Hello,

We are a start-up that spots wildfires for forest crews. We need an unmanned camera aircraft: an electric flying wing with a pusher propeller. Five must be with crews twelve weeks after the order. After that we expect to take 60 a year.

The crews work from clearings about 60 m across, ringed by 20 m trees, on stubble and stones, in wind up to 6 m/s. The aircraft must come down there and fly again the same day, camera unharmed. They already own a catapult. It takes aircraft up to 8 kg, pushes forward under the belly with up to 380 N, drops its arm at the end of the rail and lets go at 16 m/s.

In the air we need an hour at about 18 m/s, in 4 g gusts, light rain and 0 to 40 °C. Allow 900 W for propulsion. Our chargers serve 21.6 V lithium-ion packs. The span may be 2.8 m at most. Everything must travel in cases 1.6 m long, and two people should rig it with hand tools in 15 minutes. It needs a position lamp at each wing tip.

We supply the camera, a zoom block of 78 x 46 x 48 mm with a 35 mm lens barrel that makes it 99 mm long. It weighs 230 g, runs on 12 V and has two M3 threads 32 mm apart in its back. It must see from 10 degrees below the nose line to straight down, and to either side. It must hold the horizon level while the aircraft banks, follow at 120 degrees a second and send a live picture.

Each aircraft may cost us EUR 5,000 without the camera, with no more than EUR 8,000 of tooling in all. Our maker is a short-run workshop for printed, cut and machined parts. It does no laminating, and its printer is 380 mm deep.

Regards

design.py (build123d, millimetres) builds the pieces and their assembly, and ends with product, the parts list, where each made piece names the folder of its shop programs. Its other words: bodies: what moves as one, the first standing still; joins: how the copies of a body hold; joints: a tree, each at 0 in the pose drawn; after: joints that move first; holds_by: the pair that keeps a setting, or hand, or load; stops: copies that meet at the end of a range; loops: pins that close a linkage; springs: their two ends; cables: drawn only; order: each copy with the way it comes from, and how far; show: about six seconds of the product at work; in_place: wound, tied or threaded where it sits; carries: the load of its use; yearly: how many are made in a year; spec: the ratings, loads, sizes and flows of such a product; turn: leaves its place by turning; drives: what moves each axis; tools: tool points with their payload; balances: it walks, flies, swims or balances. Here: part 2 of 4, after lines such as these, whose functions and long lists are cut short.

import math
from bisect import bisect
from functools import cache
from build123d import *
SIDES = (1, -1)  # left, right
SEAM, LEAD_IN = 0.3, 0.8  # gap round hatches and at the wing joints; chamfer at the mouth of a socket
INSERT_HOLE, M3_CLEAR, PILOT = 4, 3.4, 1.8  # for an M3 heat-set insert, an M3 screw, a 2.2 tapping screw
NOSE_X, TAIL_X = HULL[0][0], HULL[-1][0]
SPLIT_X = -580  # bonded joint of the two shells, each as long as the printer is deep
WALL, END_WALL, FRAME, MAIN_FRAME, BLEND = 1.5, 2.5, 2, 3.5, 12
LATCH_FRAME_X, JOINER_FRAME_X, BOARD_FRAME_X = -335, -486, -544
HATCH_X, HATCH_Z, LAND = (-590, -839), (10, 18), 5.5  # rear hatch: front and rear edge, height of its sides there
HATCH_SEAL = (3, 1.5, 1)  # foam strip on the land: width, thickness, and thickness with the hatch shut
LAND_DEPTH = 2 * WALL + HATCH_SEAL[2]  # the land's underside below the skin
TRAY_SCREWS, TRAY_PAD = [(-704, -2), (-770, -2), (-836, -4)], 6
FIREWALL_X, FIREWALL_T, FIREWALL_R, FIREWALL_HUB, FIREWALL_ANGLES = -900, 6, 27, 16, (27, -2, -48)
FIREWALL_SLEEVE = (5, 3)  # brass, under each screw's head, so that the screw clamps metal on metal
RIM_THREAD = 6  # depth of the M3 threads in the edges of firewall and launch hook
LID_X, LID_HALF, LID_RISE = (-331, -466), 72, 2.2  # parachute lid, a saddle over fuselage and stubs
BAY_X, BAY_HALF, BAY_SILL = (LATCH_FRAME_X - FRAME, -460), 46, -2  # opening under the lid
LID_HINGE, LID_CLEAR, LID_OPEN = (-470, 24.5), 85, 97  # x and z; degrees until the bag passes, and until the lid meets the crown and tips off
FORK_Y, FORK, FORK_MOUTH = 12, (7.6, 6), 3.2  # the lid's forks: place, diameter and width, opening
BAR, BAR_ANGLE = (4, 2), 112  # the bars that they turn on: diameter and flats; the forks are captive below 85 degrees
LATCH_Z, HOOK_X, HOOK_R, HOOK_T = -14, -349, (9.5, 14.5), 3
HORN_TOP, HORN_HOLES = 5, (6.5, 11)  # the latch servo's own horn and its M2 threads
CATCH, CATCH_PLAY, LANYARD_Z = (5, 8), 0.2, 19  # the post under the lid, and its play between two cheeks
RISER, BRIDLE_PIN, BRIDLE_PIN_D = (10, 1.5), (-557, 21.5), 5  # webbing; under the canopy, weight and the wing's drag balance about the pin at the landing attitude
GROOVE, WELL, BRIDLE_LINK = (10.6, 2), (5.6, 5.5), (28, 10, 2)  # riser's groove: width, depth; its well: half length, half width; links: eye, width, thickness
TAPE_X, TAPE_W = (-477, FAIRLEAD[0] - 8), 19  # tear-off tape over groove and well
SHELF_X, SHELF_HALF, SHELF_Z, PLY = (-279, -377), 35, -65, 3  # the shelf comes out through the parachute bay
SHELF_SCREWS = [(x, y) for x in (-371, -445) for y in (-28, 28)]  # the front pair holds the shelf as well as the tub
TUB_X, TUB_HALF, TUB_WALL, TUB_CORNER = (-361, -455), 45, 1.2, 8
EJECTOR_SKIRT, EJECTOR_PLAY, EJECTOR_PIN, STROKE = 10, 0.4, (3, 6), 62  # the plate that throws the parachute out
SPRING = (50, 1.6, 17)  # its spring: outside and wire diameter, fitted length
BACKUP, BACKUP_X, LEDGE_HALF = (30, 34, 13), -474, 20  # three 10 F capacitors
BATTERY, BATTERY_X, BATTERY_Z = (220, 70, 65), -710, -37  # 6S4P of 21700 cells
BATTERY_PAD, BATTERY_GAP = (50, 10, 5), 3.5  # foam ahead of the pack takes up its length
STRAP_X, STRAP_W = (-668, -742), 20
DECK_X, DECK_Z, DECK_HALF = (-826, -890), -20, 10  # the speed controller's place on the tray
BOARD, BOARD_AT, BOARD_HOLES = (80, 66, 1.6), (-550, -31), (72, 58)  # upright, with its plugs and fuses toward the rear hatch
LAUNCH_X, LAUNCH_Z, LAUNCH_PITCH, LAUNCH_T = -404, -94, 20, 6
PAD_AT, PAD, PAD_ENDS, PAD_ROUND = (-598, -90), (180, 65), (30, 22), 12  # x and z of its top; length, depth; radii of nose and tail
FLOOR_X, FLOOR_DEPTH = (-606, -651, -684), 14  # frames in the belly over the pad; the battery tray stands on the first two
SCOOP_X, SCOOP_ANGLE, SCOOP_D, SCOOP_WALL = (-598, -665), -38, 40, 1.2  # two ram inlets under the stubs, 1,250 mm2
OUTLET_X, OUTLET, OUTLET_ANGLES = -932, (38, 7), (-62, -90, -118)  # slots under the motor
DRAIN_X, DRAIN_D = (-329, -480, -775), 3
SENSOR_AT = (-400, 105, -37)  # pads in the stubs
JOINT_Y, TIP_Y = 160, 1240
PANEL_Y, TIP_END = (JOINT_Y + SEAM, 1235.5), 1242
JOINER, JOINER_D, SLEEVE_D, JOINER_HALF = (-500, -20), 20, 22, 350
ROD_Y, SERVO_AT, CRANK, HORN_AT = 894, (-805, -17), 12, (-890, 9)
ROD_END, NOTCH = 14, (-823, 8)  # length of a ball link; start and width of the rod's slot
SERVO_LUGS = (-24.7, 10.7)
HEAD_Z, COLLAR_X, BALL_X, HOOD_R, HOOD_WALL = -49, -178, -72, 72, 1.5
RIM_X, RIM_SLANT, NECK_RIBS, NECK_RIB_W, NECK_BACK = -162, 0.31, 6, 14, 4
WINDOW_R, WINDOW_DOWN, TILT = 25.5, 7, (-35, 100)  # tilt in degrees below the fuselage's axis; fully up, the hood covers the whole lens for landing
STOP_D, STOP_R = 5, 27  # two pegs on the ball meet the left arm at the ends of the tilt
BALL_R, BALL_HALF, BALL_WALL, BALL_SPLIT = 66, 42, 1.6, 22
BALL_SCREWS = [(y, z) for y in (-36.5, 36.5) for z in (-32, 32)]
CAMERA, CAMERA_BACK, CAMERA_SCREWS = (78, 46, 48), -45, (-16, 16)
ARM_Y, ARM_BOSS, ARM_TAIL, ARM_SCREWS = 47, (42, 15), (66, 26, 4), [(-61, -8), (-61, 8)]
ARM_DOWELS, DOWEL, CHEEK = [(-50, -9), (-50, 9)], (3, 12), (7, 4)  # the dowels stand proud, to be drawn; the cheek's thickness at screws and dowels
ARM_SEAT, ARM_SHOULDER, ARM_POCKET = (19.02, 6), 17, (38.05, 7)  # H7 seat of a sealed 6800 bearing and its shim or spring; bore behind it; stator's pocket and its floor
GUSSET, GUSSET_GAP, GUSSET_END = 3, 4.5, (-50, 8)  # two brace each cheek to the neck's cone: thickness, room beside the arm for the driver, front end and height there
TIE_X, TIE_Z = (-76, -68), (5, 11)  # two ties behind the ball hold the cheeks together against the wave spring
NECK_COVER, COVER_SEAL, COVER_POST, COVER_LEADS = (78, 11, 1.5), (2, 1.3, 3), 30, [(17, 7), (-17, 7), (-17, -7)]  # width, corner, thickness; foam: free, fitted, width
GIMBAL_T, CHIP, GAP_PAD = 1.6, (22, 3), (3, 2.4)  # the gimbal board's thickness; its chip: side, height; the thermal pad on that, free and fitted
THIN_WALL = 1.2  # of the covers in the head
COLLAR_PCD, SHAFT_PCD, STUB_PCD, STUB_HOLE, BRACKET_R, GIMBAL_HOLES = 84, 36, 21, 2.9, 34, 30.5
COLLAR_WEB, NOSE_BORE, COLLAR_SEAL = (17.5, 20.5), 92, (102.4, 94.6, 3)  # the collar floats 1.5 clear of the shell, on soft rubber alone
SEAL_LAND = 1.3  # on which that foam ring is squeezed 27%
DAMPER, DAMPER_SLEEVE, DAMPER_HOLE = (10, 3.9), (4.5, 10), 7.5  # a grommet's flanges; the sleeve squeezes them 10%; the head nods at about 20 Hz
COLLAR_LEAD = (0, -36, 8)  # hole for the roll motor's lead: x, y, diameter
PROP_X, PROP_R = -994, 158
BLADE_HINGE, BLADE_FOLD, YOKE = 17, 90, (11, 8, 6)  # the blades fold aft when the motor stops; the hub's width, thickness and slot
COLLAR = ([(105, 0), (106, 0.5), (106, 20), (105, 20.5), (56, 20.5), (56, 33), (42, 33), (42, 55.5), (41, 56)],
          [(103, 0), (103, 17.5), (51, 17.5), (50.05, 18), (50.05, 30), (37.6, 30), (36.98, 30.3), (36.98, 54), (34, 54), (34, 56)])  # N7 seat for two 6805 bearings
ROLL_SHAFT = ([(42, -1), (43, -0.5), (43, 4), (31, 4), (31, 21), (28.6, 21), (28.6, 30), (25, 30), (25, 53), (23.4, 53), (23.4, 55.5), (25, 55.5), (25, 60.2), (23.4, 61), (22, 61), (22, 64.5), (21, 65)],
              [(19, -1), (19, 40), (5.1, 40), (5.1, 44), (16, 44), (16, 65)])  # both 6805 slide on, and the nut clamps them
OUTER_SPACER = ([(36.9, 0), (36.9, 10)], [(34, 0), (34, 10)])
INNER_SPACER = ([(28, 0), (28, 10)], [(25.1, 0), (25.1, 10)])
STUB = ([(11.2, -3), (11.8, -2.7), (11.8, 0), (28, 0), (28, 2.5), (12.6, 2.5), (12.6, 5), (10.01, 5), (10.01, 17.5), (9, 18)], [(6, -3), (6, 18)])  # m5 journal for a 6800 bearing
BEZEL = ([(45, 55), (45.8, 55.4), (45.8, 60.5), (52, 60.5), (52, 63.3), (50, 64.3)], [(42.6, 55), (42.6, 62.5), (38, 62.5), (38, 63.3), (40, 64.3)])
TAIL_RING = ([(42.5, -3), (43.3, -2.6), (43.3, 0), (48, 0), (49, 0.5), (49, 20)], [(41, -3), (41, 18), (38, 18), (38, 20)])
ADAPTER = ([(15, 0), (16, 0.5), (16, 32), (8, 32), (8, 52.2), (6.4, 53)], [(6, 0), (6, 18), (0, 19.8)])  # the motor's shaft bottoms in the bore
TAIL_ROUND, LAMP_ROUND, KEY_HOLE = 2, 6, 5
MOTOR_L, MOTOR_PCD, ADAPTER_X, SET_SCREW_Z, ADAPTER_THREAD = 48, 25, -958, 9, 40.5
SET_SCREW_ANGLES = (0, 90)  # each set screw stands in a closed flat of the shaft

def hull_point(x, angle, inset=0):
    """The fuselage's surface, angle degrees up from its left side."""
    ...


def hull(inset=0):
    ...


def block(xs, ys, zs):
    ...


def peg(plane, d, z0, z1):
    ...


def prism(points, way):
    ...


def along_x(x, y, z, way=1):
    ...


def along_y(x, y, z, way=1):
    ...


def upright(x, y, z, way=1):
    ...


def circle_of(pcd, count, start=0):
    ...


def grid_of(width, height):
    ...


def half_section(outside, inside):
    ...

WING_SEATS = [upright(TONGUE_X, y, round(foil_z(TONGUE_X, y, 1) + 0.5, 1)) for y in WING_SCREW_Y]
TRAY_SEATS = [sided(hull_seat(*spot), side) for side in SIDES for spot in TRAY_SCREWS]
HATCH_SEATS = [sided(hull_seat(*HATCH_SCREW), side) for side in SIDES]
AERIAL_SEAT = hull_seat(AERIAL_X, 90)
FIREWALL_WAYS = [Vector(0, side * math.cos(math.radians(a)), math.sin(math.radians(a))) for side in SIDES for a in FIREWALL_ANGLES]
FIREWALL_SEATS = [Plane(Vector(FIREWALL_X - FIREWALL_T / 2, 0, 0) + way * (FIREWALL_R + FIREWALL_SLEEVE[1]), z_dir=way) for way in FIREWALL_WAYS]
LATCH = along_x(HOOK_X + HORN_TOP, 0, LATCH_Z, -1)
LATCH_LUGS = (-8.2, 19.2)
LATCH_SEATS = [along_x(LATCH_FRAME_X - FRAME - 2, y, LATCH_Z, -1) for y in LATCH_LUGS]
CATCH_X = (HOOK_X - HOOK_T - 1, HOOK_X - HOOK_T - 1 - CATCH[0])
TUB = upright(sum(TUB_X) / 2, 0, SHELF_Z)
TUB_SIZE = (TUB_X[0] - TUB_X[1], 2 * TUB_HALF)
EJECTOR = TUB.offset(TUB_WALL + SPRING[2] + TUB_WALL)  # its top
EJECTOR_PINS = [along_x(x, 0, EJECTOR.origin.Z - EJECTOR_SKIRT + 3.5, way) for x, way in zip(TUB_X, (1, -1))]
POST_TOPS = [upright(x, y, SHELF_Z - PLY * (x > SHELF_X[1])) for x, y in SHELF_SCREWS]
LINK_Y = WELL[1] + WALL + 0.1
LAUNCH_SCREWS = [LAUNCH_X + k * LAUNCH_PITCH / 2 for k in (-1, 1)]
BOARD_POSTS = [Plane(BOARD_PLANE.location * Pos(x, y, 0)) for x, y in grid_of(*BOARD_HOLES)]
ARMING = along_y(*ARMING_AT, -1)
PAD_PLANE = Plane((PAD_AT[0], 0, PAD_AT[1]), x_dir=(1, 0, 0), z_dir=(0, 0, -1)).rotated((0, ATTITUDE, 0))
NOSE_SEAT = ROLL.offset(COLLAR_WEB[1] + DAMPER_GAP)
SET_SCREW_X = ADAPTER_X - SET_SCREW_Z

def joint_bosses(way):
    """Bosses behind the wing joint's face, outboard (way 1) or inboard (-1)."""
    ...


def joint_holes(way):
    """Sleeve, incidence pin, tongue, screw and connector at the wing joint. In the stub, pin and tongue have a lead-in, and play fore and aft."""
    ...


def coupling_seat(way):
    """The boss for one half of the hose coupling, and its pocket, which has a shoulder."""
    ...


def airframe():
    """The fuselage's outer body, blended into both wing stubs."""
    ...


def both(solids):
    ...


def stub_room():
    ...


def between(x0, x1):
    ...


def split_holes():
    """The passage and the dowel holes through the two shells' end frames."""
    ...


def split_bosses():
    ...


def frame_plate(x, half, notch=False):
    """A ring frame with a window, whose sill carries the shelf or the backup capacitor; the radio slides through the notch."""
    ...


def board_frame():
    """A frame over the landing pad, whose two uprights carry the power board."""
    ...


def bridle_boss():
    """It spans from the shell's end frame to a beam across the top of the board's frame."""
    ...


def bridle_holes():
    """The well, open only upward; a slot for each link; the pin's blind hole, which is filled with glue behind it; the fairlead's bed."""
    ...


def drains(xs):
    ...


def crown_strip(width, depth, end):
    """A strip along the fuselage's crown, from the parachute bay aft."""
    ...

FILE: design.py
def make_front_shell():
    (hx, hz), px = LID_HINGE, BRIDLE_PIN[0]
    x, y, z = SENSOR_AT
    coupling_boss, coupling_pocket = coupling_seat(-1)
    with BuildPart() as fittings:  # frames, bosses and lugs inside the shell
        add([frame_plate(LATCH_FRAME_X, 57, notch=True), frame_plate(JOINER_FRAME_X, JOINT_Y), board_frame(), *split_bosses(), *both(joint_bosses(-1)), coupling_boss])
        with BuildSketch(NOSE_SEAT):
            Circle(60)
            Circle(NOSE_BORE / 2, mode=Mode.SUBTRACT)
        extrude(amount=FRAME)
        with BuildSketch(NOSE_SEAT):
            Circle(60)
            Circle(COLLAR_SEAL[1] / 2, mode=Mode.SUBTRACT)
        extrude(amount=-SEAL_LAND)
        with BuildSketch(NOSE_SEAT):
            with PolarLocations(COLLAR_PCD / 2 + 7, 4, 45):
                SlotOverall(24, 10)
        extrude(amount=9)
        add([peg(top, 8, -35, 0) for top in POST_TOPS] + [peg(seat, 6, -9, -2) for seat in LATCH_SEATS])
        add(both([block((hx - 3.5, hx + 3.5), (FORK_Y - FORK[1], FORK_Y + FORK[1]), (hz - 3, 35)), block((x - 20, x + 20), (y - 20, y + 20), (z - FRAME, z))]))
        add(both([block((x - 20, x + 20), (y + k - 1, y + k + 1), (z, -55)) for k in (-19, 19)]))
        add([crown_strip(GROOVE[0] + 2.4, GROOVE[1] + 1.2, px), *bridle_boss()])
        add(both([block((LATCH_FRAME_X - FRAME, JOINER_FRAME_X - FRAME), (5, 7), (-76, -110))]))  # two keels lead the launch into the frames
        add(block((BACKUP_X - BACKUP[0] / 2, BACKUP_X + BACKUP[0] / 2), (-LEDGE_HALF, LEDGE_HALF), (SHELF_Z - PLY - FRAME, SHELF_Z - PLY)))
        add(block((LAUNCH_X - 20, LAUNCH_X + 20), (-8, 8), (LAUNCH_Z + 6, -110)))
    with BuildPart() as room:
        add([hull(WALL), *both([stub_room()])])
        add(between(NOSE_X + 1, SPLIT_X + END_WALL), mode=Mode.INTERSECT)
        add(fittings.part, mode=Mode.SUBTRACT)
    with BuildPart() as shell:
        add(airframe())
        add(between(NOSE_X, SPLIT_X + 0.05), mode=Mode.INTERSECT)
        add(both([peg(WING_SEATS[0], 12, -3, 0)]))
        add(block((LAUNCH_X - 20, LAUNCH_X + 20), (-8, 8), (LAUNCH_Z, LAUNCH_Z + 5)))
        add(room.part, mode=Mode.SUBTRACT)
        with BuildSketch(Plane.XY.offset(BAY_SILL)):
            with Locations((sum(BAY_X) / 2, 0)):
                RectangleRounded(BAY_X[0] - BAY_X[1], 2 * BAY_HALF, 4)
        extrude(amount=40, mode=Mode.SUBTRACT)
        add([*split_holes(), *both(joint_holes(-1)), *coupling_pocket, *drains(DRAIN_X[:2])], mode=Mode.SUBTRACT)
        add(both([block((hx - FORK[0] / 2 - 0.7, BAY_X[1] + 1), (FORK_Y - FORK[1] / 2 - 0.5, FORK_Y + FORK[1] / 2 + 0.5), (hz - 6, 35))]), mode=Mode.SUBTRACT)
        with BuildSketch(*(along_y(hx, side * FORK_Y, hz, -1) for side in SIDES)):  # the bars for the lid's forks
            Circle(BAR[0] / 2)
            Rectangle(BAR[0] + 1, BAR[1], rotation=BAR_ANGLE, mode=Mode.INTERSECT)
        extrude(amount=FORK[1] / 2 + 1.5, both=True)
        cheek = [(BAY_X[0] + 1, CATCH[1] / 2 + CATCH_PLAY + y, z) for y, z in ((0, 4), (4, 4), (4, 20), (1.5, 20), (0, 17))]
        add(both([prism(cheek, (CATCH_X[1] - BAY_X[0] - 2.5, 0, 0))]))  # they keep the opening hook from dragging the lid sideways
        add([crown_strip(*GROOVE, px), *bridle_holes()], mode=Mode.SUBTRACT)
        add(both([block((JOINER_FRAME_X + 1, JOINER[0]), (LINK_Y - 0.1, LINK_Y + BRIDLE_LINK[2] + 0.2), (JOINER[1] - 9, JOINER[1] + 9))]), mode=Mode.SUBTRACT)
        add(LATCH.location * block((-6.3, 17.3), (-6.3, 6.3), (-16, -6)), mode=Mode.SUBTRACT)
        with Locations(NOSE_SEAT):
            with Locations(*circle_of(COLLAR_PCD, 4, 45)):
                Hole(INSERT_HOLE / 2, 7)
        with Locations(*POST_TOPS, *BOARD_POSTS):
            Hole(INSERT_HOLE / 2, 6.5)
        with Locations(*LATCH_SEATS):
            Hole(PILOT / 2, 8)
        with Locations(*(upright(spot, 0, LAUNCH_Z) for spot in LAUNCH_SCREWS)):
            Hole(M3_CLEAR / 2, 7)
    return shell.part


def hatch_zone(grow):
    """The rear hatch's outline seen from the side, drawn right across."""
    (x0, x1), (z0, z1) = HATCH_X, HATCH_Z
    with BuildPart() as zone:
        with BuildSketch(Plane.XZ) as outline:
            Polygon((x0 + grow, z0 - grow), (x0 + grow, 80), (x1 - grow, 80), (x1 - grow, z1 - grow), align=None)
            fillet(outline.vertices(), 2)
        extrude(amount=70, both=True)
    return zone.part


def scoop(d):
    """A tube that dives into the fuselage's lower flank; the half that stands out of it is a ram inlet."""
    mouth, end = hull_point(SCOOP_X[0], SCOOP_ANGLE), hull_point(SCOOP_X[1], SCOOP_ANGLE, SCOOP_D / 2 + WALL)
    return both([peg(Plane(mouth, z_dir=end - mouth), d, (d - SCOOP_D) / 10, (end - mouth).length)])


def floor_z(x):
    return round(hull_point(x, -90).Z) + FLOOR_DEPTH


def make_rear_shell():
    aft_face = FIREWALL_X - FIREWALL_T
    with BuildPart() as land:
        add(hatch_zone(3))
        add(hull(LAND_DEPTH), mode=Mode.SUBTRACT)
    with BuildPart() as room:
        add(both([stub_room()]))
        add(hull(), mode=Mode.SUBTRACT)  # the side walls run on through the stubs and carry the battery
        add(hull(WALL))
        add(between(SPLIT_X - MAIN_FRAME, TAIL_X + 3), mode=Mode.INTERSECT)
        add(land.part, mode=Mode.SUBTRACT)
        add([*split_bosses(), *both(joint_bosses(-1)[1:2])], mode=Mode.SUBTRACT)
        add([peg(seat, 9, -TRAY_PAD, 3) for seat in TRAY_SEATS] + [peg(seat, 9, 0.1 - FIREWALL_SLEEVE[1], 5) for seat in FIREWALL_SEATS], mode=Mode.SUBTRACT)
        shoulders = [Plane((0, 0, 0), x_dir=(1, 0, 0), z_dir=way).location * block((aft_face, aft_face - 2.5), (-3, 3), (FIREWALL_R - 2.5, 40)) for way in FIREWALL_WAYS]
        add([*shoulders, *(block((x - FRAME / 2, x + FRAME / 2), (-45, 45), (floor_z(x), -90)) for x in FLOOR_X)], mode=Mode.SUBTRACT)
    with BuildPart() as rebate:
        add(hatch_zone(0))
        add(hull(WALL + HATCH_SEAL[2]), mode=Mode.SUBTRACT)
    with BuildPart() as mouth:
        add(hatch_zone(-LAND))
        add([peg(seat, 9, -9, 0) for seat in HATCH_SEATS], mode=Mode.SUBTRACT)
    with BuildPart() as scoops:
        add(scoop(SCOOP_D))
        add(hull(WALL / 2), mode=Mode.SUBTRACT)
    with BuildPart() as shell:
        add(airframe())
        add(between(SPLIT_X - 0.05, TAIL_X), mode=Mode.INTERSECT)
        add([*(peg(seat, 8, -2.5, 0) for seat in FIREWALL_SEATS), ARMING.location * block((-14, 14), (-8, 8), (0, 3.5))])
        add(room.part, mode=Mode.SUBTRACT)
        add(scoops.part)
        add(rebate.part, mode=Mode.SUBTRACT)
        add(mouth.part, mode=Mode.SUBTRACT)
        add([peg(seat, 8, -8, -1.6) for seat in HATCH_SEATS])
        add([*split_holes(), *both(joint_holes(-1)[1:2]), peg(along_x(TAIL_X, 0, 0), TAIL_RING[0][1][0] + 0.2, -1, 5)], mode=Mode.SUBTRACT)
        add([*(peg(seat, INSERT_HOLE, -9, 0) for seat in HATCH_SEATS), *scoop(SCOOP_D - 2 * SCOOP_WALL), *drains(DRAIN_X[2:])], mode=Mode.SUBTRACT)
        add([peg(along_x(x, 0, hull_point(x, -90).Z + WALL + 2.2), 4, -2, 2) for x in FLOOR_X], mode=Mode.SUBTRACT)  # limber holes
        with Locations(*TRAY_SEATS):
            Hole(M3_CLEAR / 2, TRAY_PAD + 1)
        with Locations(*FIREWALL_SEATS):
            Hole(FIREWALL_SLEEVE[0] / 2 + 0.05, FIREWALL_SLEEVE[1])
        with Locations(*TRAY_SEATS, *FIREWALL_SEATS):
            Cylinder(3.1, 4, align=(Align.CENTER, Align.CENTER, Align.MIN), mode=Mode.SUBTRACT)
        with Locations(ARMING):
            Box(16.2, 8.6, 12, mode=Mode.SUBTRACT)
        with BuildSketch(*(Plane((OUTLET_X, 0, 0), x_dir=(1, 0, 0), z_dir=(0, y, z)).offset(18) for angle in OUTLET_ANGLES for y, z in circle_of(2, 1, angle))):
            SlotOverall(*OUTLET)
        extrude(amount=12, mode=Mode.SUBTRACT)
    return shell.part


def make_hatch_seal():
    width, free, fitted = HATCH_SEAL
    with BuildPart() as strip:
        add(hull(WALL + fitted - free))
        add(hatch_zone(-0.6), mode=Mode.INTERSECT)
        add(hatch_zone(-0.6 - width), mode=Mode.SUBTRACT)
        add(hull(WALL + fitted), mode=Mode.SUBTRACT)
    return strip.part


def make_bridle_tape():
    with BuildPart() as tape:
        add(hull(-0.25))
        add(block(TAPE_X, (-TAPE_W / 2, TAPE_W / 2), (0, 50)), mode=Mode.INTERSECT)
        add(hull(-0.05), mode=Mode.SUBTRACT)
    return tape.part


def make_bridle_link():
    """Two of these lead the canopy's opening shock from the bridle pin to the joiner."""
    eye, width, thickness = BRIDLE_LINK
    length = math.dist(JOINER, BRIDLE_PIN)
    with BuildPart() as link:
        with BuildSketch() as outline:
            Circle(eye / 2)
            with Locations((length / 2, 0)):
                SlotCenterToCenter(length, width)
            fillet(outline.vertices().filter_by(lambda v: 0 < v.X < eye and abs(v.Y) > 1), 8)
            Circle(SLEEVE_D / 2 + 0.1, mode=Mode.SUBTRACT)
            with Locations((length, 0)):
                Circle(BRIDLE_PIN_D / 2 + 0.05, mode=Mode.SUBTRACT)
        extrude(amount=thickness)
    return link.part


def make_rear_hatch():
    x, top = HATCH_X[0] - LAND, hull_point(HATCH_X[0] - LAND, 90).Z
    with BuildPart() as hatch:
        add(hull())
        add(hatch_zone(-SEAM), mode=Mode.INTERSECT)
        add(hull(WALL), mode=Mode.SUBTRACT)
        with BuildSketch(Plane.XZ):  # tongue: its ramp bears under the front land and draws the hatch down on the seal
            Polygon(*((x + u, top + v) for u, v in ((-1, -0.8), (-4, -0.8), (-4, -6.6), (3.5, -6.6), (3.5, -5.1), (-1, -LAND_DEPTH))), align=None)
        extrude(amount=8, both=True)
        add(peg(AERIAL_SEAT, 8, -2, -0.6))
        with Locations(*HATCH_SEATS, AERIAL_SEAT):
            Hole(M3_CLEAR / 2, 3)
            Cylinder(3.1, 2, align=(Align.CENTER, Align.CENTER, Align.MIN), mode=Mode.SUBTRACT)
    return hatch.part


def make_parachute_lid():
    """Thrown open by the parachute under it, the lid tips off its bars in the airstream and strips the bag by a lanyard."""
    toe, radius = along_x(HOOK_X, 0, LATCH_Z + HOOK_R[0] - 2.3), FORK[0] / 2
    with BuildPart() as lid:
        with BuildSketch(Plane.XY.offset(-12)):
            with Locations((sum(LID_X) / 2, 0)):
                RectangleRounded(LID_X[0] - LID_X[1], 2 * LID_HALF, 2)
        extrude(amount=60)
        add(airframe().moved(Pos(0, 0, LID_RISE)), mode=Mode.INTERSECT)
        add(airframe().moved(Pos(0, 0, 0.1)), mode=Mode.SUBTRACT)
        with BuildSketch(*(along_y(LID_HINGE[0], side * FORK_Y, LID_HINGE[1], -1) for side in SIDES)):  # keyhole forks, open aft
            Circle(radius)
            Polygon((0, -radius), (11, 1), (11, radius - 0.6), (0, radius), align=None)
            Circle(BAR[0] / 2 + 0.2, mode=Mode.SUBTRACT)
            Rectangle(FORK[0], FORK_MOUTH, align=(Align.MAX, Align.CENTER), mode=Mode.SUBTRACT)
        extrude(amount=FORK[1] / 2, both=True)
        add(block(CATCH_X, (-CATCH[1] / 2, CATCH[1] / 2), (toe.origin.Z - 3, hull_point(HOOK_X, 90).Z + 1)))  # catch, with the lanyard's eye
        add(peg(toe, 4, -HOOK_T - 2, -0.3))
        with Locations(along_x(CATCH_X[1], 0, LANYARD_Z)):
            Hole(1.25, CATCH[0] + 0.5)
    return lid.part


def make_latch_hook():
    with BuildPart() as hook:
        with BuildSketch():
            Circle(HOOK_R[1])
            Polygon((0, 0), (20, -9), (10, -25), (-6, -18), align=None, mode=Mode.INTERSECT)
            with BuildSketch(mode=Mode.SUBTRACT):
                Circle(HOOK_R[0])
                Polygon((0, 0), (6, -12), (-12, -12), align=None, mode=Mode.INTERSECT)
            Circle(4.5)
            with Locations((0, HORN_HOLES[1] / 2)):
                SlotCenterToCenter(HORN_HOLES[1], 6, rotation=90)
            with Locations(*((0, r) for r in HORN_HOLES)):
                Circle(1.1, mode=Mode.SUBTRACT)
        extrude(amount=HOOK_T)
    return hook.part


def make_ejector_spring():
    outer, wire, length = SPRING
    with BuildPart() as spring:
        with BuildSketch():
            Circle(outer / 2)
            Circle(outer / 2 - wire, mode=Mode.SUBTRACT)
        extrude(amount=length)
    return spring.part


def spring_spigot():
    d = SPRING[0] - 2 * SPRING[1] - 0.8
    return tube(d, d - 2 * TUB_WALL, 5)

def make_parachute_tub():
    """A smooth chute right up to the lid; the ejector's pins run in a slot in each end."""
    with BuildPart() as tub:
        with BuildSketch(TUB):
            RectangleRounded(*TUB_SIZE, TUB_CORNER)
        extrude(amount=100)
        fillet(tub.edges().group_by(Axis.Z)[0], 5)
        offset(amount=-TUB_WALL, openings=tub.faces().sort_by(Axis.Z)[-1])
        add(hull(0.6), mode=Mode.INTERSECT)
        add(spring_spigot().moved(TUB.location))
        with BuildSketch(Plane.YZ.offset(TUB.origin.X)):
            with Locations((0, EJECTOR_PINS[0].origin.Z + STROKE / 2)):
                SlotOverall(STROKE + EJECTOR_PIN[0], EJECTOR_PIN[0] + 0.6, rotation=90)
            with Locations((0, LANYARD_Z + 12)):
                SlotOverall(30, GROOVE[0], rotation=90)  # for lanyard and riser
        extrude(amount=TUB_SIZE[0], both=True, mode=Mode.SUBTRACT)
        with Locations(TUB, *(upright(*spot, SHELF_Z) for spot in SHELF_SCREWS)):  # a drain, and the screws
            Hole(M3_CLEAR / 2, 3)
    return tub.part


def make_ejector():
    inset = TUB_WALL + EJECTOR_PLAY
    with BuildPart() as plate:
        with BuildSketch(EJECTOR):
            RectangleRounded(*(v - 2 * inset for v in TUB_SIZE), TUB_CORNER - inset)
        extrude(amount=-EJECTOR_SKIRT)
        offset(amount=-TUB_WALL, openings=plate.faces().sort_by(Axis.Z)[0])
        add([spring_spigot().moved(EJECTOR.offset(-5).location), *(peg(pin, 6, -EJECTOR_PIN[1] - 1, -inset - 0.5) for pin in EJECTOR_PINS)])
        add([peg(pin, EJECTOR_PIN[0] + 0.1, -EJECTOR_PIN[1], 0) for pin in EJECTOR_PINS], mode=Mode.SUBTRACT)
        with Locations(*(upright(*spot, EJECTOR.origin.Z) for spot in SHELF_SCREWS)):  # the tub's screws are worked through these
            Hole(3.5, 3)
    return plate.part


def make_shelf():
    with BuildPart() as shelf:
        with BuildSketch():
            with Locations((sum(SHELF_X) / 2, 0)):
                RectangleRounded(SHELF_X[0] - SHELF_X[1], 2 * SHELF_HALF, 4)
            with Locations(*SHELF_SCREWS[:2]):
                Circle(M3_CLEAR / 2, mode=Mode.SUBTRACT)
            with Locations((-350, 0)):
                SlotOverall(50, 14, rotation=90, mode=Mode.SUBTRACT)  # cable way
        extrude(amount=PLY)
    return shelf.part


def make_battery_tray():
    length, width, _ = BATTERY
    x0, x1, half = BATTERY_X + length / 2 + BATTERY_GAP, BATTERY_X - length / 2, width / 2 + 2
    with BuildPart() as tray:
        add(block((x0 + FRAME, x1 - FRAME), (-half - FRAME, half + FRAME), (BATTERY_Z - FRAME, BATTERY_Z + 10)))
        add(block((x1, TRAY_SCREWS[-1][0] - 4), (-half + 4, half - 4), (DECK_Z - FRAME, DECK_Z)))
        add(block((x1, x1 - FRAME), (-half + 4, half - 4), (BATTERY_Z, DECK_Z)))
        add(block(DECK_X, (-DECK_HALF, DECK_HALF), (DECK_Z - FRAME, DECK_Z)))
        for side in SIDES:  # gussets under the deck's step
            add(block((x1, TRAY_SCREWS[-1][0] - 4), (side * (half - 4), side * (half - 4 - FRAME)), (BATTERY_Z, DECK_Z)))
        for seat in TRAY_SEATS:
            x, y, z = seat.offset(-TRAY_PAD - 4).origin
            add(block((x - 3.5, x + 3.5), (math.copysign(28, y), y), (z, BATTERY_Z - FRAME if x > x1 else DECK_Z - FRAME)))
        for x in (*FLOOR_X[:2], *(x for x, _ in TRAY_SCREWS[:2])):
            add(block((x - 1.5, x + 1.5), (-half, half), (BATTERY_Z - 6, BATTERY_Z)))
        for x in FLOOR_X[:2]:  # feet that meet the frames over the pad in a landing
            add(block((x - 2, x + 2), (-5, 5), (BATTERY_Z, floor_z(x) + 0.4)))
        add(block((x0, x1), (-half, half), (BATTERY_Z, 40)), mode=Mode.SUBTRACT)
        add(hull(WALL + 1), mode=Mode.INTERSECT)
        add([peg(seat, 8, -TRAY_PAD - 8.5, -TRAY_PAD) for seat in TRAY_SEATS])
        add([peg(seat, INSERT_HOLE, -TRAY_PAD - 7, 0) for seat in TRAY_SEATS], mode=Mode.SUBTRACT)
        with BuildSketch(Plane.XY.offset(BATTERY_Z)):
            with Locations(*((x, y * (half - 1.6)) for x in STRAP_X for y in SIDES)):
                Rectangle(STRAP_W + 2, 3)
            with Locations(*((x, 0) for x in (-628, -678, -737, -796))):
                RectangleRounded(36, 46, 8)
        extrude(amount=-3, mode=Mode.SUBTRACT)
    return tray.part


def make_battery_pad():
    with BuildPart() as pad:
        with BuildSketch():
            RectangleRounded(*BATTERY_PAD[:2], 2)
        extrude(amount=BATTERY_PAD[2])
    return pad.part


def make_firewall():
    """A spider: cooling air and the motor's leads pass between its arms."""
    with BuildPart() as firewall:
        with BuildSketch() as plate:
            Circle(FIREWALL_HUB)
            for side in SIDES:
                ways = [Vector(way.Y, way.Z) for way in FIREWALL_WAYS if way.Y * side > 0]
                with Locations(*(Rot(0, 0, math.degrees(math.atan2(way.Y, way.X))) for way in ways)):
                    Rectangle(40, 8, align=(Align.MIN, Align.CENTER))
                Polygon((0, 0), *(way * 40 for way in ways[:2][::-side]), align=None)
            Circle(FIREWALL_R, mode=Mode.INTERSECT)
            fillet(plate.vertices().filter_by(lambda v: abs(v.Y) > 0.1), 1)
            Circle(5, mode=Mode.SUBTRACT)
            with Locations(*circle_of(MOTOR_PCD, 4, 45)):
                Circle(M3_CLEAR / 2, mode=Mode.SUBTRACT)
        extrude(amount=FIREWALL_T)
        with Locations(*(Plane(Vector(way.Y, way.Z, 0) * FIREWALL_R + Vector(0, 0, FIREWALL_T / 2), z_dir=(way.Y, way.Z, 0)) for way in FIREWALL_WAYS)):
            Hole(1.5, RIM_THREAD)
            Hole(1.25, RIM_THREAD + 1.5)
    return firewall.part


def make_launch_hook():
    """The catapult's carriage pushes in the slot, which opens aft; at the rail's end its arm folds down, clear of the landing pad."""
    with BuildPart() as hook:
        with BuildSketch() as outline:
            Polygon((-18, 0), (-16, -10), (4, -10), (4, -16), (-8, -16), (-10, -21), (10, -21), (18, -9), (18, 0), align=None)
            fillet(outline.vertices(), 1.2)
        extrude(amount=LAUNCH_T)
        with Locations(*(along_y(x - LAUNCH_X, 0, LAUNCH_T / 2) for x in LAUNCH_SCREWS)):
            Hole(1.5, RIM_THREAD)
            Hole(1.25, RIM_THREAD + 1.5)
    return hook.part


def pad_outline(grow=0):
    """The landing pad in plan: a round nose and a smaller round tail."""
    (nose, tail), half = PAD_ENDS, PAD[0] / 2
    taper = math.asin((nose - tail) / (PAD[0] - nose - tail))
    ends = [(half - nose, nose + grow, 1), (tail - half, tail + grow, -1)]
    flanks = [[(x - r * math.sin(taper), side * r * math.cos(taper)) for side in SIDES] for x, r, _ in ends]
    with BuildSketch() as outline:
        with BuildLine():
            for (x, r, way), (left, right) in zip(ends, flanks):
                ThreePointArc(left, (x + way * r, 0), right)
            for flank in zip(*flanks):
                Line(*flank)
        make_face()
    return outline.sketch


def make_landing_pad():
    with BuildPart() as pad:
        extrude(pad_outline(), PAD[1], dir=(0, 0, 1))
        fillet(pad.edges().group_by(Axis.Z)[-1], PAD_ROUND)
    return pad.part


def make_belly_skid():
    """A ribbed saddle across the joint of the two shells, with a flat face for the landing pad."""
    with BuildPart() as cells:
        extrude(PAD_PLANE.offset(-WALL) * pad_outline(-FRAME), 40, dir=-PAD_PLANE.z_dir)
        add([between(x - 1, x + 1) for x in (BOARD_FRAME_X - 1, *FLOOR_X[:2])] + [between(SPLIT_X + 3, SPLIT_X - 3), block((NOSE_X, TAIL_X), (-1, 1), (0, -150))], mode=Mode.SUBTRACT)
    with BuildPart() as skid:
        extrude(PAD_PLANE * pad_outline(), 30, dir=-PAD_PLANE.z_dir)
        add(hull(-0.08), mode=Mode.SUBTRACT)
        add(cells.part, mode=Mode.SUBTRACT)
    return skid.part


def make_power_board():
    with BuildPart() as board:
        with BuildSketch():
            RectangleRounded(*BOARD[:2], 3)
            with Locations(*grid_of(*BOARD_HOLES)):
                Circle(1.6, mode=Mode.SUBTRACT)
        extrude(amount=BOARD[2])
    return board.part


def make_autopilot_pad():
    with BuildPart() as pad:
        with BuildSketch():
            RectangleRounded(50, 36, 3)
        extrude(amount=3)
    return pad.part


def make_tail_ring():
    with BuildPart() as ring:
        revolve(half_section(*TAIL_RING), Axis.Z)
        fillet(ring.edges().group_by(Axis.Z)[-1].sort_by(SortBy.LENGTH)[-1], TAIL_ROUND)
        with Locations(along_y(0, TAIL_RING[0][-1][0] / 2, TAIL_X - SET_SCREW_X)):
            Hole(KEY_HOLE / 2, 6)  # underneath, for the set screw's key
    return ring.part


def make_propeller_adapter():
    with BuildPart() as adapter:
        revolve(half_section(ADAPTER[0], ADAPTER[1] + [(0, ADAPTER[0][-1][1])]), Axis.Z)
        add([peg(Plane((0, 0, SET_SCREW_Z), z_dir=(0, 1, 0)).rotated((0, 0, angle)), 4, 0, 9) for angle in SET_SCREW_ANGLES], mode=Mode.SUBTRACT)
    return adapter.part


# Camera head

def make_collar():
    with BuildPart() as collar:
        revolve(half_section(*COLLAR), Axis.Z)
        with Locations(Plane.XY.offset(COLLAR_WEB[1])):
            with Locations(*circle_of(COLLAR_PCD, 4, 45)):
                Hole(DAMPER_HOLE / 2, 4)
            with Locations(*circle_of(2 * BRACKET_R, 2)):
                Hole(M3_CLEAR / 2, 4)
            with Locations(COLLAR_LEAD[:2]):
                Hole(COLLAR_LEAD[2] / 2, 4)
    return collar.part


def make_collar_seal():
    with BuildPart() as seal:
        with BuildSketch():
            Circle(COLLAR_SEAL[0] / 2)
            Circle(COLLAR_SEAL[1] / 2, mode=Mode.SUBTRACT)
        extrude(amount=COLLAR_SEAL[2])
    return seal.part


def make_roll_shaft():
    with BuildPart() as shaft:
        revolve(half_section(*ROLL_SHAFT), Axis.Z)
        with Locations(*circle_of(SHAFT_PCD, 4)):
            Hole(1.5, 5)
    return shaft.part


def make_outer_spacer():
    with BuildPart() as spacer:
        revolve(half_section(*OUTER_SPACER), Axis.Z)
    return spacer.part


def make_inner_spacer():
    with BuildPart() as spacer:
        revolve(half_section(*INNER_SPACER), Axis.Z)
    return spacer.part


def make_slip_ring_bracket():
    with BuildPart() as bracket:
        with BuildSketch(Plane.XY.offset(67)):
            Circle(21)
            SlotCenterToCenter(2 * BRACKET_R, 10)
            Circle(6.4, mode=Mode.SUBTRACT)
            with Locations(*circle_of(18.5, 2)):
                Circle(PILOT / 2, mode=Mode.SUBTRACT)
        extrude(amount=5)
        with BuildSketch(Plane.XY.offset(COLLAR_WEB[1])):
            with Locations(*circle_of(2 * BRACKET_R, 2)):
                Circle(4.5)
        extrude(amount=67 - COLLAR_WEB[1])
        with Locations(*((x, y, COLLAR_WEB[1]) for x, y in circle_of(2 * BRACKET_R, 2))):
            Hole(1.15, 9)
    return bracket.part


def slanted(x, radius):
    """A circle about the roll axis, cut on the slant of the hood's rim."""
    plane = Plane((x, 0, HEAD_Z), x_dir=(RIM_SLANT, 0, 1), z_dir=(1, 0, -RIM_SLANT))
    return Wire([Edge.make_ellipse(radius * math.hypot(1, RIM_SLANT), radius, plane)])


def cone(x0, r0, x1, r1):
    return Solid.make_loft([Wire([Edge.make_circle(r0, Plane((x0, 0, HEAD_Z), x_dir=(0, 0, 1), z_dir=(1, 0, 0)))]), slanted(x1, r1)], ruled=True)


def hood_seats():
    """Two screws under the head."""
    ways = [Vector(0, side * math.sin(math.radians(10)), -math.cos(math.radians(10))) for side in SIDES]
    return [Plane(Vector(RIM_X + 15 - RIM_SLANT * HOOD_R, 0, HEAD_Z) + way * (HOOD_R - 0.2), z_dir=way) for way in ways]


def neck_cover_seats():
    return [Plane(COVER_UNDERSIDE.location * Pos(x, y, NECK_COVER[2])) for x, y in circle_of(2 * COVER_POST, 2, 90)]


def neck_rim_outline():
    width, corner, _ = NECK_COVER
    with BuildSketch() as outline:
        RectangleRounded(width, width, corner)
        offset(amount=-COVER_SEAL[2], mode=Mode.SUBTRACT)
    return outline.sketch


def dowel_seats():
    return [along_y(BALL_X + x, side * ARM_Y, HEAD_Z + z, side) for side in SIDES for x, z in ARM_DOWELS]


def make_neck():
    back, flange, fit = COLLAR_X + 1, RIM_X + 9, HOOD_R - HOOD_WALL - 0.2
    face, rim = along_x(back, 0, HEAD_Z), NECK_RIM.origin.X
    inner, half = ARM_Y - CHEEK[0], ARM_TAIL[1] / 2 + GUSSET_GAP  # a cheek's inner face, and half its width
    step, front = BALL_X + ARM_SCREWS[0][0] + 6, BALL_X + GUSSET_END[0]
    with BuildPart() as ribs:
        with BuildSketch(face):
            with PolarLocations(0, NECK_RIBS // 2, angular_range=180):
                Rectangle(160, NECK_RIB_W)
        extrude(amount=60)
        add(cone(back, 53, flange + 0.5, fit - 0.4), mode=Mode.INTERSECT)
    with BuildPart() as room:  # the gussets end within the cone's wall, and clear of the hood
        add([cone(back + 1, 51.6, flange + 0.5, 63.8), Solid.extrude(Face(slanted(flange + 1, fit - 0.8)), (60, 0, 0))])
    with BuildPart() as gussets:
        with BuildSketch(*(Plane.XY.offset(HEAD_Z + way * (half + GUSSET / 2)) for way in SIDES)):
            Polygon((back, inner), (step, inner), (step, ARM_Y - CHEEK[1]), (front, ARM_Y - CHEEK[1]), (front, ARM_Y + GUSSET_END[1]), (flange + 10, fit - 3), (back, fit - 3), align=None)
            mirror(about=Plane.XZ)
        extrude(amount=GUSSET / 2, both=True)
        add(room.part, mode=Mode.INTERSECT)
    with BuildPart() as neck:
        add([cone(back, 52, flange + 1, 64.5), ribs.part, Solid.extrude(Face(slanted(flange, fit)), (10, 0, 0))])
        add([cone(back + NECK_BACK, 51, flange + 3, 63), Solid.extrude(Face(slanted(flange + 2.5, fit - 1.6)), (10, 0, 0))], mode=Mode.SUBTRACT)
        add([peg(face, 18.7, -3, 0), *(peg(seat, 7, -8, -2.4) for seat in hood_seats())])
        for thickness, reach in zip(CHEEK, (step, BALL_X + ARM_DOWELS[0][0] + 4)):
            add(both([block((back + 1, reach), (ARM_Y - thickness, ARM_Y), (HEAD_Z - half, HEAD_Z + half))]))
        add(gussets.part)
        add([block([BALL_X + x for x in TIE_X], (-inner, inner), [HEAD_Z + way * z for z in TIE_Z]) for way in SIDES])
        extrude(NECK_RIM * neck_rim_outline(), back + 1 - rim)  # the rim under the cover's seal
        add(both([block((back + 1, rim), (NECK_COVER[0] / 2, inner), (HEAD_Z - half - GUSSET, HEAD_Z + half + GUSSET))]))
        add([peg(seat, 6, back + 1 - seat.origin.X, -NECK_COVER[2]) for seat in neck_cover_seats()])
        add([peg(along_x(back, y, HEAD_Z + z), 5.5, 1, 9) for y, z in grid_of(GIMBAL_HOLES, GIMBAL_HOLES)])
        with Locations(face):
            Hole(7, NECK_BACK + 1)
            with Locations(*circle_of(SHAFT_PCD, 4)):
                Hole(M3_CLEAR / 2, NECK_BACK + 1)
            with Locations(*circle_of(COLLAR_PCD, 4, 45)):
                Hole(3.5, NECK_BACK + 1)  # the collar's screws are worked through these
        with Locations(*(along_x(back + 9, y, HEAD_Z + z) for y, z in grid_of(GIMBAL_HOLES, GIMBAL_HOLES))):
            Hole(PILOT / 2, 7)
        with Locations(*(along_y(BALL_X + x, side * ARM_Y, HEAD_Z + z) for x, z in ARM_SCREWS for side in SIDES)):
            Hole(INSERT_HOLE / 2, 5.5)
        add([peg(seat, PILOT, -9, 0) for seat in hood_seats() + neck_cover_seats()], mode=Mode.SUBTRACT)
        add([peg(seat, DOWEL[0], -CHEEK[1] - 0.5, 1) for seat in dowel_seats()], mode=Mode.SUBTRACT)
    return neck.part


def make_neck_cover():
    """It is the gimbal board's heat sink, and shuts the board and the way to the roll motor off from the weather; the leads are sealed into its bushes with silicone."""
    width, corner, thickness = NECK_COVER
    with BuildPart() as cover:
        with BuildSketch():
            RectangleRounded(width, width, corner)
        extrude(amount=thickness)
        with Locations(*circle_of(2 * COVER_POST, 2, 90)):
            Hole(1.25)
        with Locations(*COVER_LEADS):
            Hole(COLLAR_LEAD[2] / 2)
    return cover.part


def make_neck_seal():
    with BuildPart() as seal:
        extrude(neck_rim_outline(), COVER_SEAL[0])
    return seal.part


def make_hood():
    def capsule(radius):
        centre = along_x(BALL_X, 0, HEAD_Z)
        arc = Edge.make_three_point_arc((radius, 0, 0), (radius / math.sqrt(2), 0, radius / math.sqrt(2)), (0, 0, radius))
        return centre.location * Solid.revolve(Face(Wire([arc, *Wire.make_polygon([(0, 0, radius), (0, 0, -130), (radius, 0, -130), (radius, 0, 0)], close=False).edges()])), 360, Axis.Z)

    def sight(down):
        return Plane((BALL_X, 0, HEAD_Z), x_dir=(0, 1, 0), z_dir=(math.cos(math.radians(down)), 0, -math.sin(math.radians(down))))
    with BuildPart() as lip:
        add(capsule(HOOD_R + 0.8))
        add(peg(sight(WINDOW_DOWN), 2 * WINDOW_R + 4, 50, 80), mode=Mode.INTERSECT)
    with BuildPart() as hood:
        add([capsule(HOOD_R), lip.part])
        add(capsule(HOOD_R - HOOD_WALL), mode=Mode.SUBTRACT)
        split(bisect_by=Plane((RIM_X, 0, HEAD_Z), z_dir=(1, 0, -RIM_SLANT)))
        add([peg(sight(down), 2 * WINDOW_R, 40, 100) for down in (WINDOW_DOWN, TILT[1])], mode=Mode.SUBTRACT)
        # the window's slot runs on under the head
        corners = [sight(down).from_local_coords((-WINDOW_R + 0.1, 0, 110)) for down in (WINDOW_DOWN, 50, TILT[1])]
        add(prism([Vector(BALL_X, -WINDOW_R + 0.1, HEAD_Z), *corners], (0, 2 * WINDOW_R - 0.2, 0)), mode=Mode.SUBTRACT)
        with Locations(*hood_seats()):
            Hole(1.25, 3)
            Cylinder(2.4, 2, align=(Align.CENTER, Align.CENTER, Align.MIN), mode=Mode.SUBTRACT)
    return hood.part


def yoke_outline():
    with BuildSketch() as outline:
        Circle(ARM_BOSS[0] / 2)
        with Locations((-ARM_TAIL[0] / 2, 0)):
            RectangleRounded(*ARM_TAIL[:2], 4)
        fillet([v for v in outline.vertices() if -25 < v.X < 0], 6)
    return outline.sketch


def make_yoke_arm():
    with BuildPart() as arm:
        extrude(yoke_outline(), ARM_TAIL[2])
        Cylinder(ARM_BOSS[0] / 2, ARM_BOSS[1], align=(Align.CENTER, Align.CENTER, Align.MIN))
        with Locations((0, 0, ARM_BOSS[1])):
            CounterBoreHole(ARM_SHOULDER / 2, ARM_POCKET[0] / 2, ARM_BOSS[1] - ARM_POCKET[1])
        Hole(ARM_SEAT[0] / 2, ARM_SEAT[1])
        with Locations(*ARM_SCREWS):
            Hole(M3_CLEAR / 2)
        with Locations(*ARM_DOWELS):
            Hole(DOWEL[0] / 2)
    return arm.part


def make_arm_cap():
    """Bedded in silicone over an arm's boss, it closes the pocket of motor or encoder, and the stub's bore with it."""
    (boss, top), dome = ARM_BOSS, HOOD_R - HOOD_WALL - 1.2
    with BuildPart() as room:
        add([peg(Plane.XY, boss + 0.2, 0, top), peg(Plane.XY, boss - 2, top, 30)])
        with Locations((0, 0, -ARM_Y)):
            Sphere(dome - THIN_WALL, rotation=(90, 0, 0), mode=Mode.INTERSECT)
    with BuildPart() as cap:
        add(peg(Plane.XY, boss + 0.2 + 2 * THIN_WALL, top - 4, 30))
        with Locations((0, 0, -ARM_Y)):
            Sphere(dome, rotation=(90, 0, 0), mode=Mode.INTERSECT)
        add(room.part, mode=Mode.SUBTRACT)
        with BuildSketch(along_x(-boss / 2, 0, top + 1.8)):  # the leads' way in
            SlotOverall(8, 4)
        extrude(amount=4, both=True, mode=Mode.SUBTRACT)
    return cap.part


def make_tilt_stub():
    with BuildPart() as stub:
        revolve(half_section(*STUB), Axis.Z)
        with Locations(*circle_of(STUB_PCD, 3)):
            Hole(STUB_HOLE / 2, 3)
    return stub.part


def camera_ball(front):
    """One half of the camera's ball, which looks along x."""
    with BuildPart() as room:
        Sphere(BALL_R - BALL_WALL, rotation=(0, 90, 0))
        Box(140, 2 * (BALL_HALF - FRAME), 140, mode=Mode.INTERSECT)
        add([peg(along_x(BALL_SPLIT, y, z), 8, -30, 30) for y, z in BALL_SCREWS], mode=Mode.SUBTRACT)
        add([peg(along_y(0, side * BALL_HALF, 0, side), 30, -6, 0) for side in SIDES], mode=Mode.SUBTRACT)
        add([peg(along_x(CAMERA_BACK, y, 0), 10, -25, 0) for y in CAMERA_SCREWS] + [peg(along_x(53, 0, 0), 50, 0, 20), peg(along_x(46, 0, 0), 40, 0, 8)], mode=Mode.SUBTRACT)
    with BuildPart() as ball:
        Sphere(BALL_R, rotation=(0, 90, 0))
        Box(140, 2 * BALL_HALF, 140, mode=Mode.INTERSECT)
        add(room.part, mode=Mode.SUBTRACT)
        split(bisect_by=Plane.YZ.offset(BALL_SPLIT), keep=Keep.TOP if front else Keep.BOTTOM)
    return ball.part


def ball_section(radius, half):
    """The room in the ball at its joint, between the screws' bosses."""
    with BuildSketch(Plane.YZ.offset(BALL_SPLIT)) as section:
        Circle(radius)
        Rectangle(2 * half, 140, mode=Mode.INTERSECT)
        with Locations(*BALL_SCREWS):
            Circle(4.2 + BALL_HALF - FRAME - 0.2 - half, mode=Mode.SUBTRACT)
    return section.sketch


def make_ball_rear():
    lip, flat = math.sqrt((BALL_R - BALL_WALL) ** 2 - (BALL_SPLIT + 3) ** 2) - 0.2, BALL_HALF - FRAME - 0.2
    free = 180 - math.degrees(math.asin((ARM_TAIL[1] + STOP_D) / 2 / STOP_R))
    with BuildPart() as spigot:  # the front half is bedded on it in silicone
        extrude(ball_section(lip, flat), 3)
        extrude(ball_section(lip + 3, flat + 1), -2)
        extrude(ball_section(lip - THIN_WALL, flat - THIN_WALL), 3, both=True, mode=Mode.SUBTRACT)
    with BuildPart() as half:
        add([camera_ball(False), spigot.part])
        add([peg(along_y(x, BALL_HALF, z), STOP_D, -1, ARM_Y + ARM_TAIL[2] - BALL_HALF) for angle in (TILT[0] + free, TILT[1] - free) for x, z in circle_of(2 * STOP_R, 1, angle)])
        for side in SIDES:
            with Locations(along_y(0, side * BALL_HALF, 0, side)):
                Hole(6, 7)
                with Locations(*circle_of(STUB_PCD, 3)):
                    Hole(1.75, 5)
        with Locations(*(along_x(BALL_SPLIT, y, z) for y, z in BALL_SCREWS)):
            Hole(PILOT / 2, 7)
        with Locations(*(along_x(CAMERA_BACK - 20, y, 0, -1) for y in CAMERA_SCREWS)):
            CounterBoreHole(M3_CLEAR / 2, 3.2, 16, 21)
    return half.part


def make_ball_front():
    with BuildPart() as half:
        add(camera_ball(True))
        add([peg(along_x(0, 0, 0), d, x, 70) for d, x in ((52.4, 60.5), (46, 54.8), (35.6, 40))], mode=Mode.SUBTRACT)  # the last steadies the lens barrel
        with Locations(*(along_x(BALL_SPLIT + 30, y, z) for y, z in BALL_SCREWS)):
            CounterBoreHole(1.25, 2.4, 28, 31)
        add(tube(42.2, 37, 4.6).moved(along_x(54.7, 0, 0).location))  # ledge under the window's O-ring
    return half.part


def make_bezel():
    with BuildPart() as bezel:
        revolve(half_section(*BEZEL), Axis.Z)
    return bezel.part


# Bought parts

def tube(outer, inner, length):
    with BuildPart() as part:
        with BuildSketch():
            Circle(outer / 2)
            if inner:
                Circle(inner / 2, mode=Mode.SUBTRACT)
        extrude(amount=length)
    return part.part


def case(length, width, height, corner=2):
    with BuildPart() as part:
        with BuildSketch():
            RectangleRounded(length, width, corner)
        extrude(amount=height)
    return part.part


def screw(d, length, head, height, key=0, dome=True):
    """A button, pan or cap screw; key is its hexagon socket, or 0 for a cross recess."""
    with BuildPart() as part:
        Cylinder(head / 2, height, align=(Align.CENTER, Align.CENTER, Align.MIN))
        fillet(part.edges().sort_by(Axis.Z)[-1], height * (0.8 if dome else 0.1))
        Cylinder(d / 2, length, align=(Align.CENTER, Align.CENTER, Align.MAX))
        with BuildSketch(Plane.XY.offset(height)):
            if key:
                RegularPolygon(key / 2, 6, major_radius=False)
            else:
                Rectangle(d, d / 4)
                Rectangle(d / 4, d)
        extrude(amount=-0.6 * height, mode=Mode.SUBTRACT)
    return part.part


def nut(d, flats, height):
    with BuildPart() as part:
        with BuildSketch():
            RegularPolygon(flats / 2, 6, major_radius=False)
            Circle(d / 2, mode=Mode.SUBTRACT)
        extrude(amount=height)
    return part.part


def lock_nut():
    with BuildPart() as part:
        add([nut(8, 13, 6.8), tube(12, 8, 9.2)])
    return part.part


def insert(d):
    with BuildPart() as part:
        Cylinder((d + 1) / 2, 4, align=(Align.CENTER, Align.CENTER, Align.MAX))
        Hole(d / 2)
    return part.part


def make_set_screw():
    with BuildPart() as part:
        Cylinder(2, 5, align=(Align.CENTER, Align.CENTER, Align.MAX))
        with BuildSketch():
            RegularPolygon(1, 6, major_radius=False)
        extrude(amount=-2, mode=Mode.SUBTRACT)
    return part.part


def stator(outer, inner, length, teeth):
    with BuildPart() as part:
        with BuildSketch():
            Circle(outer / 2)
            Circle(inner / 2, mode=Mode.SUBTRACT)
            with PolarLocations((outer + inner) / 4 - 0.3, teeth):
                Rectangle((outer - inner) / 2 - 3, 1.5, mode=Mode.SUBTRACT)
        extrude(amount=length)
    return part.part


def make_motor_stator():
    with BuildPart() as part:
        Cylinder(19, 6, align=(Align.CENTER, Align.CENTER, Align.MIN))
        Cylinder(7, 42, align=(Align.CENTER, Align.CENTER, Align.MIN))
        with BuildSketch(Plane.XY.offset(9)):
            with PolarLocations(11.5, 12):
                Rectangle(11, 4.6)
        extrude(amount=30)
        Hole(3.05)
        with Locations(*circle_of(MOTOR_PCD, 4, 45)):
            Hole(1.5, 6)
    return part.part


def make_motor_rotor():
    with BuildPart() as part:
        with Locations((0, 0, 7)):
            Cylinder(21, MOTOR_L - 7, align=(Align.CENTER, Align.CENTER, Align.MIN))
            Cylinder(17.6, 35.2, align=(Align.CENTER, Align.CENTER, Align.MIN), mode=Mode.SUBTRACT)
        with Locations(*((x, y, MOTOR_L) for x, y in circle_of(25, 6))):
            Hole(4, 7)
        Cylinder(2.99, 70, align=(Align.CENTER, Align.CENTER, Align.MIN))
        Cylinder(4, 0.9, align=(Align.CENTER, Align.CENTER, Align.MAX))
        chamfer(part.edges().sort_by(Axis.Z)[-1], 0.3)
        with Locations(*(Location((0, 0, FIREWALL_X - FIREWALL_T - SET_SCREW_X), (0, 0, angle)) for angle in SET_SCREW_ANGLES)):  # closed flats for the set screws
            with Locations((0, 3.5, 0)):
                Box(8, 2, 5, mode=Mode.SUBTRACT)
    return part.part


def make_propeller():
    """The hub: a yoke with a pin at each end."""
    width, thickness, slot = YOKE
    with BuildPart() as hub:
        with BuildSketch(Plane.XZ):
            SlotCenterToCenter(2 * BLADE_HINGE, thickness)
        extrude(amount=width / 2, both=True)
        Cylinder(8, thickness)
        for way in SIDES:  # a bridge across the slot's front stops the blade when it is spread
            add([block((way * (BLADE_HINGE - 4), way * 30), (-slot / 2, slot / 2), (-3, 5)), block((way * (BLADE_HINGE + 2), way * 30), (-slot / 2, slot / 2), (-5, 0))], mode=Mode.SUBTRACT)
            add(peg(along_y(way * BLADE_HINGE, 0, 0), 3, -width / 2, width / 2))
        Hole(4.03)
    return hub.part


def make_propeller_blade():
    # radius, chord, thickness, pitch angle
    rows = [(23, 6.5, 5, 50), (29, 16, 4.6, 42), (39, 28, 3.8, 35), (56, 30, 3.2, 27), (73, 28.5, 2.8, 21), (90, 26, 2.4, 17), (107, 23.5, 2, 15),
            (124, 20.5, 1.7, 13), (141, 17.5, 1.4, 11), (152, 14.5, 1.2, 10), (PROP_R, 9, 1, 10)]
    sections = [Wire([Edge.make_ellipse(chord / 2, thickness / 2, Plane.YZ.offset(radius).rotated((-pitch, 0, 0)))]) for radius, chord, thickness, pitch in rows]
    with BuildPart() as blade:
        with BuildSketch(Plane.XZ):
            with Locations((BLADE_HINGE + 2.5, 0)):
                SlotOverall(11, 6)
            with Locations((BLADE_HINGE, 0)):
                Circle(1.53, mode=Mode.SUBTRACT)
        extrude(amount=YOKE[2] / 2 - 0.1, both=True)
        add(Solid.make_loft(sections))
    return blade.part


def make_servo_case():
    with BuildPart() as part:
        add(block((-22, 8), (-5, 5), (-29, 0)))
        fillet(part.edges().filter_by(Axis.Z), 1)
        add(block((-27, 13), (-1, 1), (-18, -11)))
        Hole(2.55, 4)
        with Locations(*(along_y(x, 0, -14.5) for x in SERVO_LUGS)):
            Hole(1.2, 2)
    return part.part


def make_servo_output():
    with BuildPart() as part:
        with BuildSketch(Plane.XY.offset(3.5)):
            Circle(4)
            with Locations((0, -CRANK / 2)):
                SlotCenterToCenter(CRANK, 5, rotation=90)
            with Locations((0, -CRANK)):
                Circle(1, mode=Mode.SUBTRACT)
        extrude(amount=2)
        with Locations((0, 0, -3.9)):
            Cylinder(2.5, 8, align=(Align.CENTER, Align.CENTER, Align.MIN))
    return part.part


def make_latch_servo_case():
    with BuildPart() as part:
        add(block((-6, 17), (-6, 6), (-24, 0)))
        fillet(part.edges().filter_by(Axis.Z), 1)
        add(block((-10.5, 21.5), (-5, 5), (-7, -5)))
        Hole(2.55, 4)
        with Locations(*((x, 0, -6) for x in LATCH_LUGS)):
            Hole(1.2, 2)
    return part.part


def make_latch_servo_output():
    """The output shaft, with the aluminium horn that comes clamped on its spline."""
    with BuildPart() as part:
        add([peg(Plane.XY, 5, -3.9, 1), peg(Plane.XY, 8, 1, HORN_TOP)])
        with BuildSketch(Plane.XY.offset(HORN_TOP)):
            with Locations((0, HORN_HOLES[1] / 2)):
                SlotCenterToCenter(HORN_HOLES[1], 5, rotation=90)
            with Locations(*((0, r) for r in HORN_HOLES)):
                Circle(1, mode=Mode.SUBTRACT)
        extrude(amount=-2.5)
    return part.part


def make_ball_stud():
    with BuildPart() as part:
        Sphere(2)
        Cylinder(0.8, 3, align=(Align.CENTER, Align.CENTER, Align.MAX))
        with Locations((0, 0, -2.7)):
            Cylinder(2, 0.8, align=(Align.CENTER, Align.CENTER, Align.MAX))
            Cylinder(1, 7.3, align=(Align.CENTER, Align.CENTER, Align.MAX))
    return part.part


def make_rod_end():
    with BuildPart() as part:
        Cylinder(3.1, 2.6)
        Box(6, 3, 2.6, align=(Align.MIN, Align.CENTER, Align.CENTER))
        add(peg(Plane.YZ, 4.2, 5, ROD_END))
        Sphere(2.04, mode=Mode.SUBTRACT)
        add(peg(Plane.YZ, 2, 6, ROD_END), mode=Mode.SUBTRACT)
    return part.part

def make_wing_sleeve():
    with BuildPart() as part:
        Cylinder(SLEEVE_D / 2, JOINER_HALF + 2 - PANEL_Y[0], align=(Align.CENTER, Align.CENTER, Align.MIN))
        Hole(JOINER_D / 2 + 0.05, JOINER_HALF + 0.2 - PANEL_Y[0])
        chamfer(part.edges().group_by(Axis.Z)[0].sort_by(SortBy.LENGTH)[0], 0.4)
    return part.part


def rod(outer, inner, length, lead_in):
    """A pin or tube with both ends chamfered."""
    with BuildPart() as part:
        add(tube(outer, inner, length))
        chamfer(part.edges().filter_by(GeomType.CIRCLE).group_by(SortBy.RADIUS)[-1], lead_in)
    return part.part


def make_damper():
    (d, flange), web = DAMPER, (COLLAR_WEB[1] - COLLAR_WEB[0]) / 2
    outside = [(d, -web - flange), (d, -web), (DAMPER_HOLE, -web), (DAMPER_HOLE, web), (d, web), (d, web + flange)]
    with BuildPart() as part:
        revolve(half_section(outside, [(DAMPER_SLEEVE[0], z) for _, z in (outside[0], outside[-1])]), Axis.Z)
    return part.part


def make_damper_sleeve():
    d, length = DAMPER_SLEEVE
    with BuildPart() as part:
        revolve(half_section([(d, 0), (d, length), (DAMPER[0], length), (DAMPER[0], length + 1)], [(3.2, 0), (3.2, length + 1)]), Axis.Z)
    return part.part


def make_probe():
    """Pitot-static probe, its tip at z = 0."""
    with BuildPart() as part:
        revolve(half_section([(4, 0), (5.5, -1), (5.5, -20), (8, -21), (8, -46), (11, -47), (11, -61.4), (8, -61.4), (8, -73)], [(0, 0), (0, -73)]), Axis.Z)
        add([peg(Plane((x, 0, -73)), 2.4, -5, 1) for x in (-2, 2)])
        add([peg(Plane((-2, 0, -80)), 1.2, 0, 50), peg(Plane((2, 0, -80)), 1.2, 0, 42), peg(Plane((0, 0, -33)), 1.6, 0, 34)], mode=Mode.SUBTRACT)
        add([peg(along_x(-2.6, 0, -31.5), 1.2, 0, 3), peg(along_y(2, 0, -39), 0.8, -5, 5)], mode=Mode.SUBTRACT)
    return part.part


def make_aerial():
    with BuildPart() as part:
        revolve(half_section([(3, -5), (3, 0), (5.5, 0), (5.5, 1.5), (2.4, 2), (2.4, 12), (1.4, 12.6)], [(0, -5), (0, 12.6)]), Axis.Z)
    return part.part


def make_battery():
    with BuildPart() as part:
        with BuildSketch(Plane.YZ):
            RectangleRounded(*BATTERY[1:], 10)
        extrude(amount=BATTERY[0] / 2, both=True)
        with BuildSketch(Plane.XZ):  # lifting loop
            with Locations((sum(STRAP_X) / 2 - BATTERY_X, BATTERY[2] / 2)):
                RectangleRounded(46, 16, 7)
                RectangleRounded(44, 14, 6, mode=Mode.SUBTRACT)
        extrude(amount=7.5, both=True)
    return part.part


def make_strap():
    _, width, height = BATTERY
    with BuildPart() as part:
        with BuildSketch(Plane.YZ) as loop:
            with Locations((0, -FRAME / 2)):
                Rectangle(width, height + FRAME)
            fillet(loop.vertices().group_by(Axis.Y)[-1], 10)
            fillet(loop.vertices().group_by(Axis.Y)[0], 1)
            inside = loop.sketch_local
            offset(amount=0.8)
            add(inside, mode=Mode.SUBTRACT)
        extrude(amount=STRAP_W / 2, both=True)
    return part.part


def small_strap(*corners):
    """A 10 mm strap round corners, given for one side."""
    with BuildPart() as part:
        with BuildSketch(Plane.YZ):
            inside = Polygon(*corners, *((-y, z) for y, z in corners[::-1]), align=None)
            offset(amount=0.8)
            add(inside, mode=Mode.SUBTRACT)
        extrude(amount=5, both=True)
    return part.part


def make_parachute():
    """The packed bag fills the tub, and the ejector presses it against the lid."""
    with BuildPart() as part:
        with Locations(EJECTOR):
            Box(TUB_SIZE[0] - 4, TUB_SIZE[1] - 4, 70, align=(Align.CENTER, Align.CENTER, Align.MIN))
        fillet(part.edges(), 10)
        add(hull().moved(Pos(0, 0, 0.1)), mode=Mode.INTERSECT)
    return part.part


def make_camera():
    with BuildPart() as part:
        Box(*CAMERA, align=(Align.MIN, Align.CENTER, Align.CENTER))
        fillet(part.edges().filter_by(Axis.X), 3)
        add(peg(Plane.YZ, 35, CAMERA[0], 99))
        add(peg(Plane.YZ, 29, 97, 100), mode=Mode.SUBTRACT)
        with Locations(*(along_x(0, y, 0) for y in CAMERA_SCREWS)):
            Hole(1.5, 6)
    return part.part


def make_gimbal_board():
    with BuildPart() as part:
        add(case(38, 38, GIMBAL_T))
        with Locations((0, 0, GIMBAL_T)):
            Box(CHIP[0], CHIP[0], CHIP[1], align=(Align.CENTER, Align.CENTER, Align.MIN))
        with Locations(*grid_of(GIMBAL_HOLES, GIMBAL_HOLES)):
            Hole(1.25)
    return part.part


def make_slip_ring_case():
    with BuildPart() as part:
        revolve(half_section([(12.4, -24), (12.4, 0), (24, 0), (24, 2), (9, 2), (9, 4)], [(5.1, -24), (5.1, -4), (0, -4), (0, 4)]), Axis.Z)
        with Locations(*circle_of(18.5, 2)):
            Hole(1.25, 3)
    return part.part
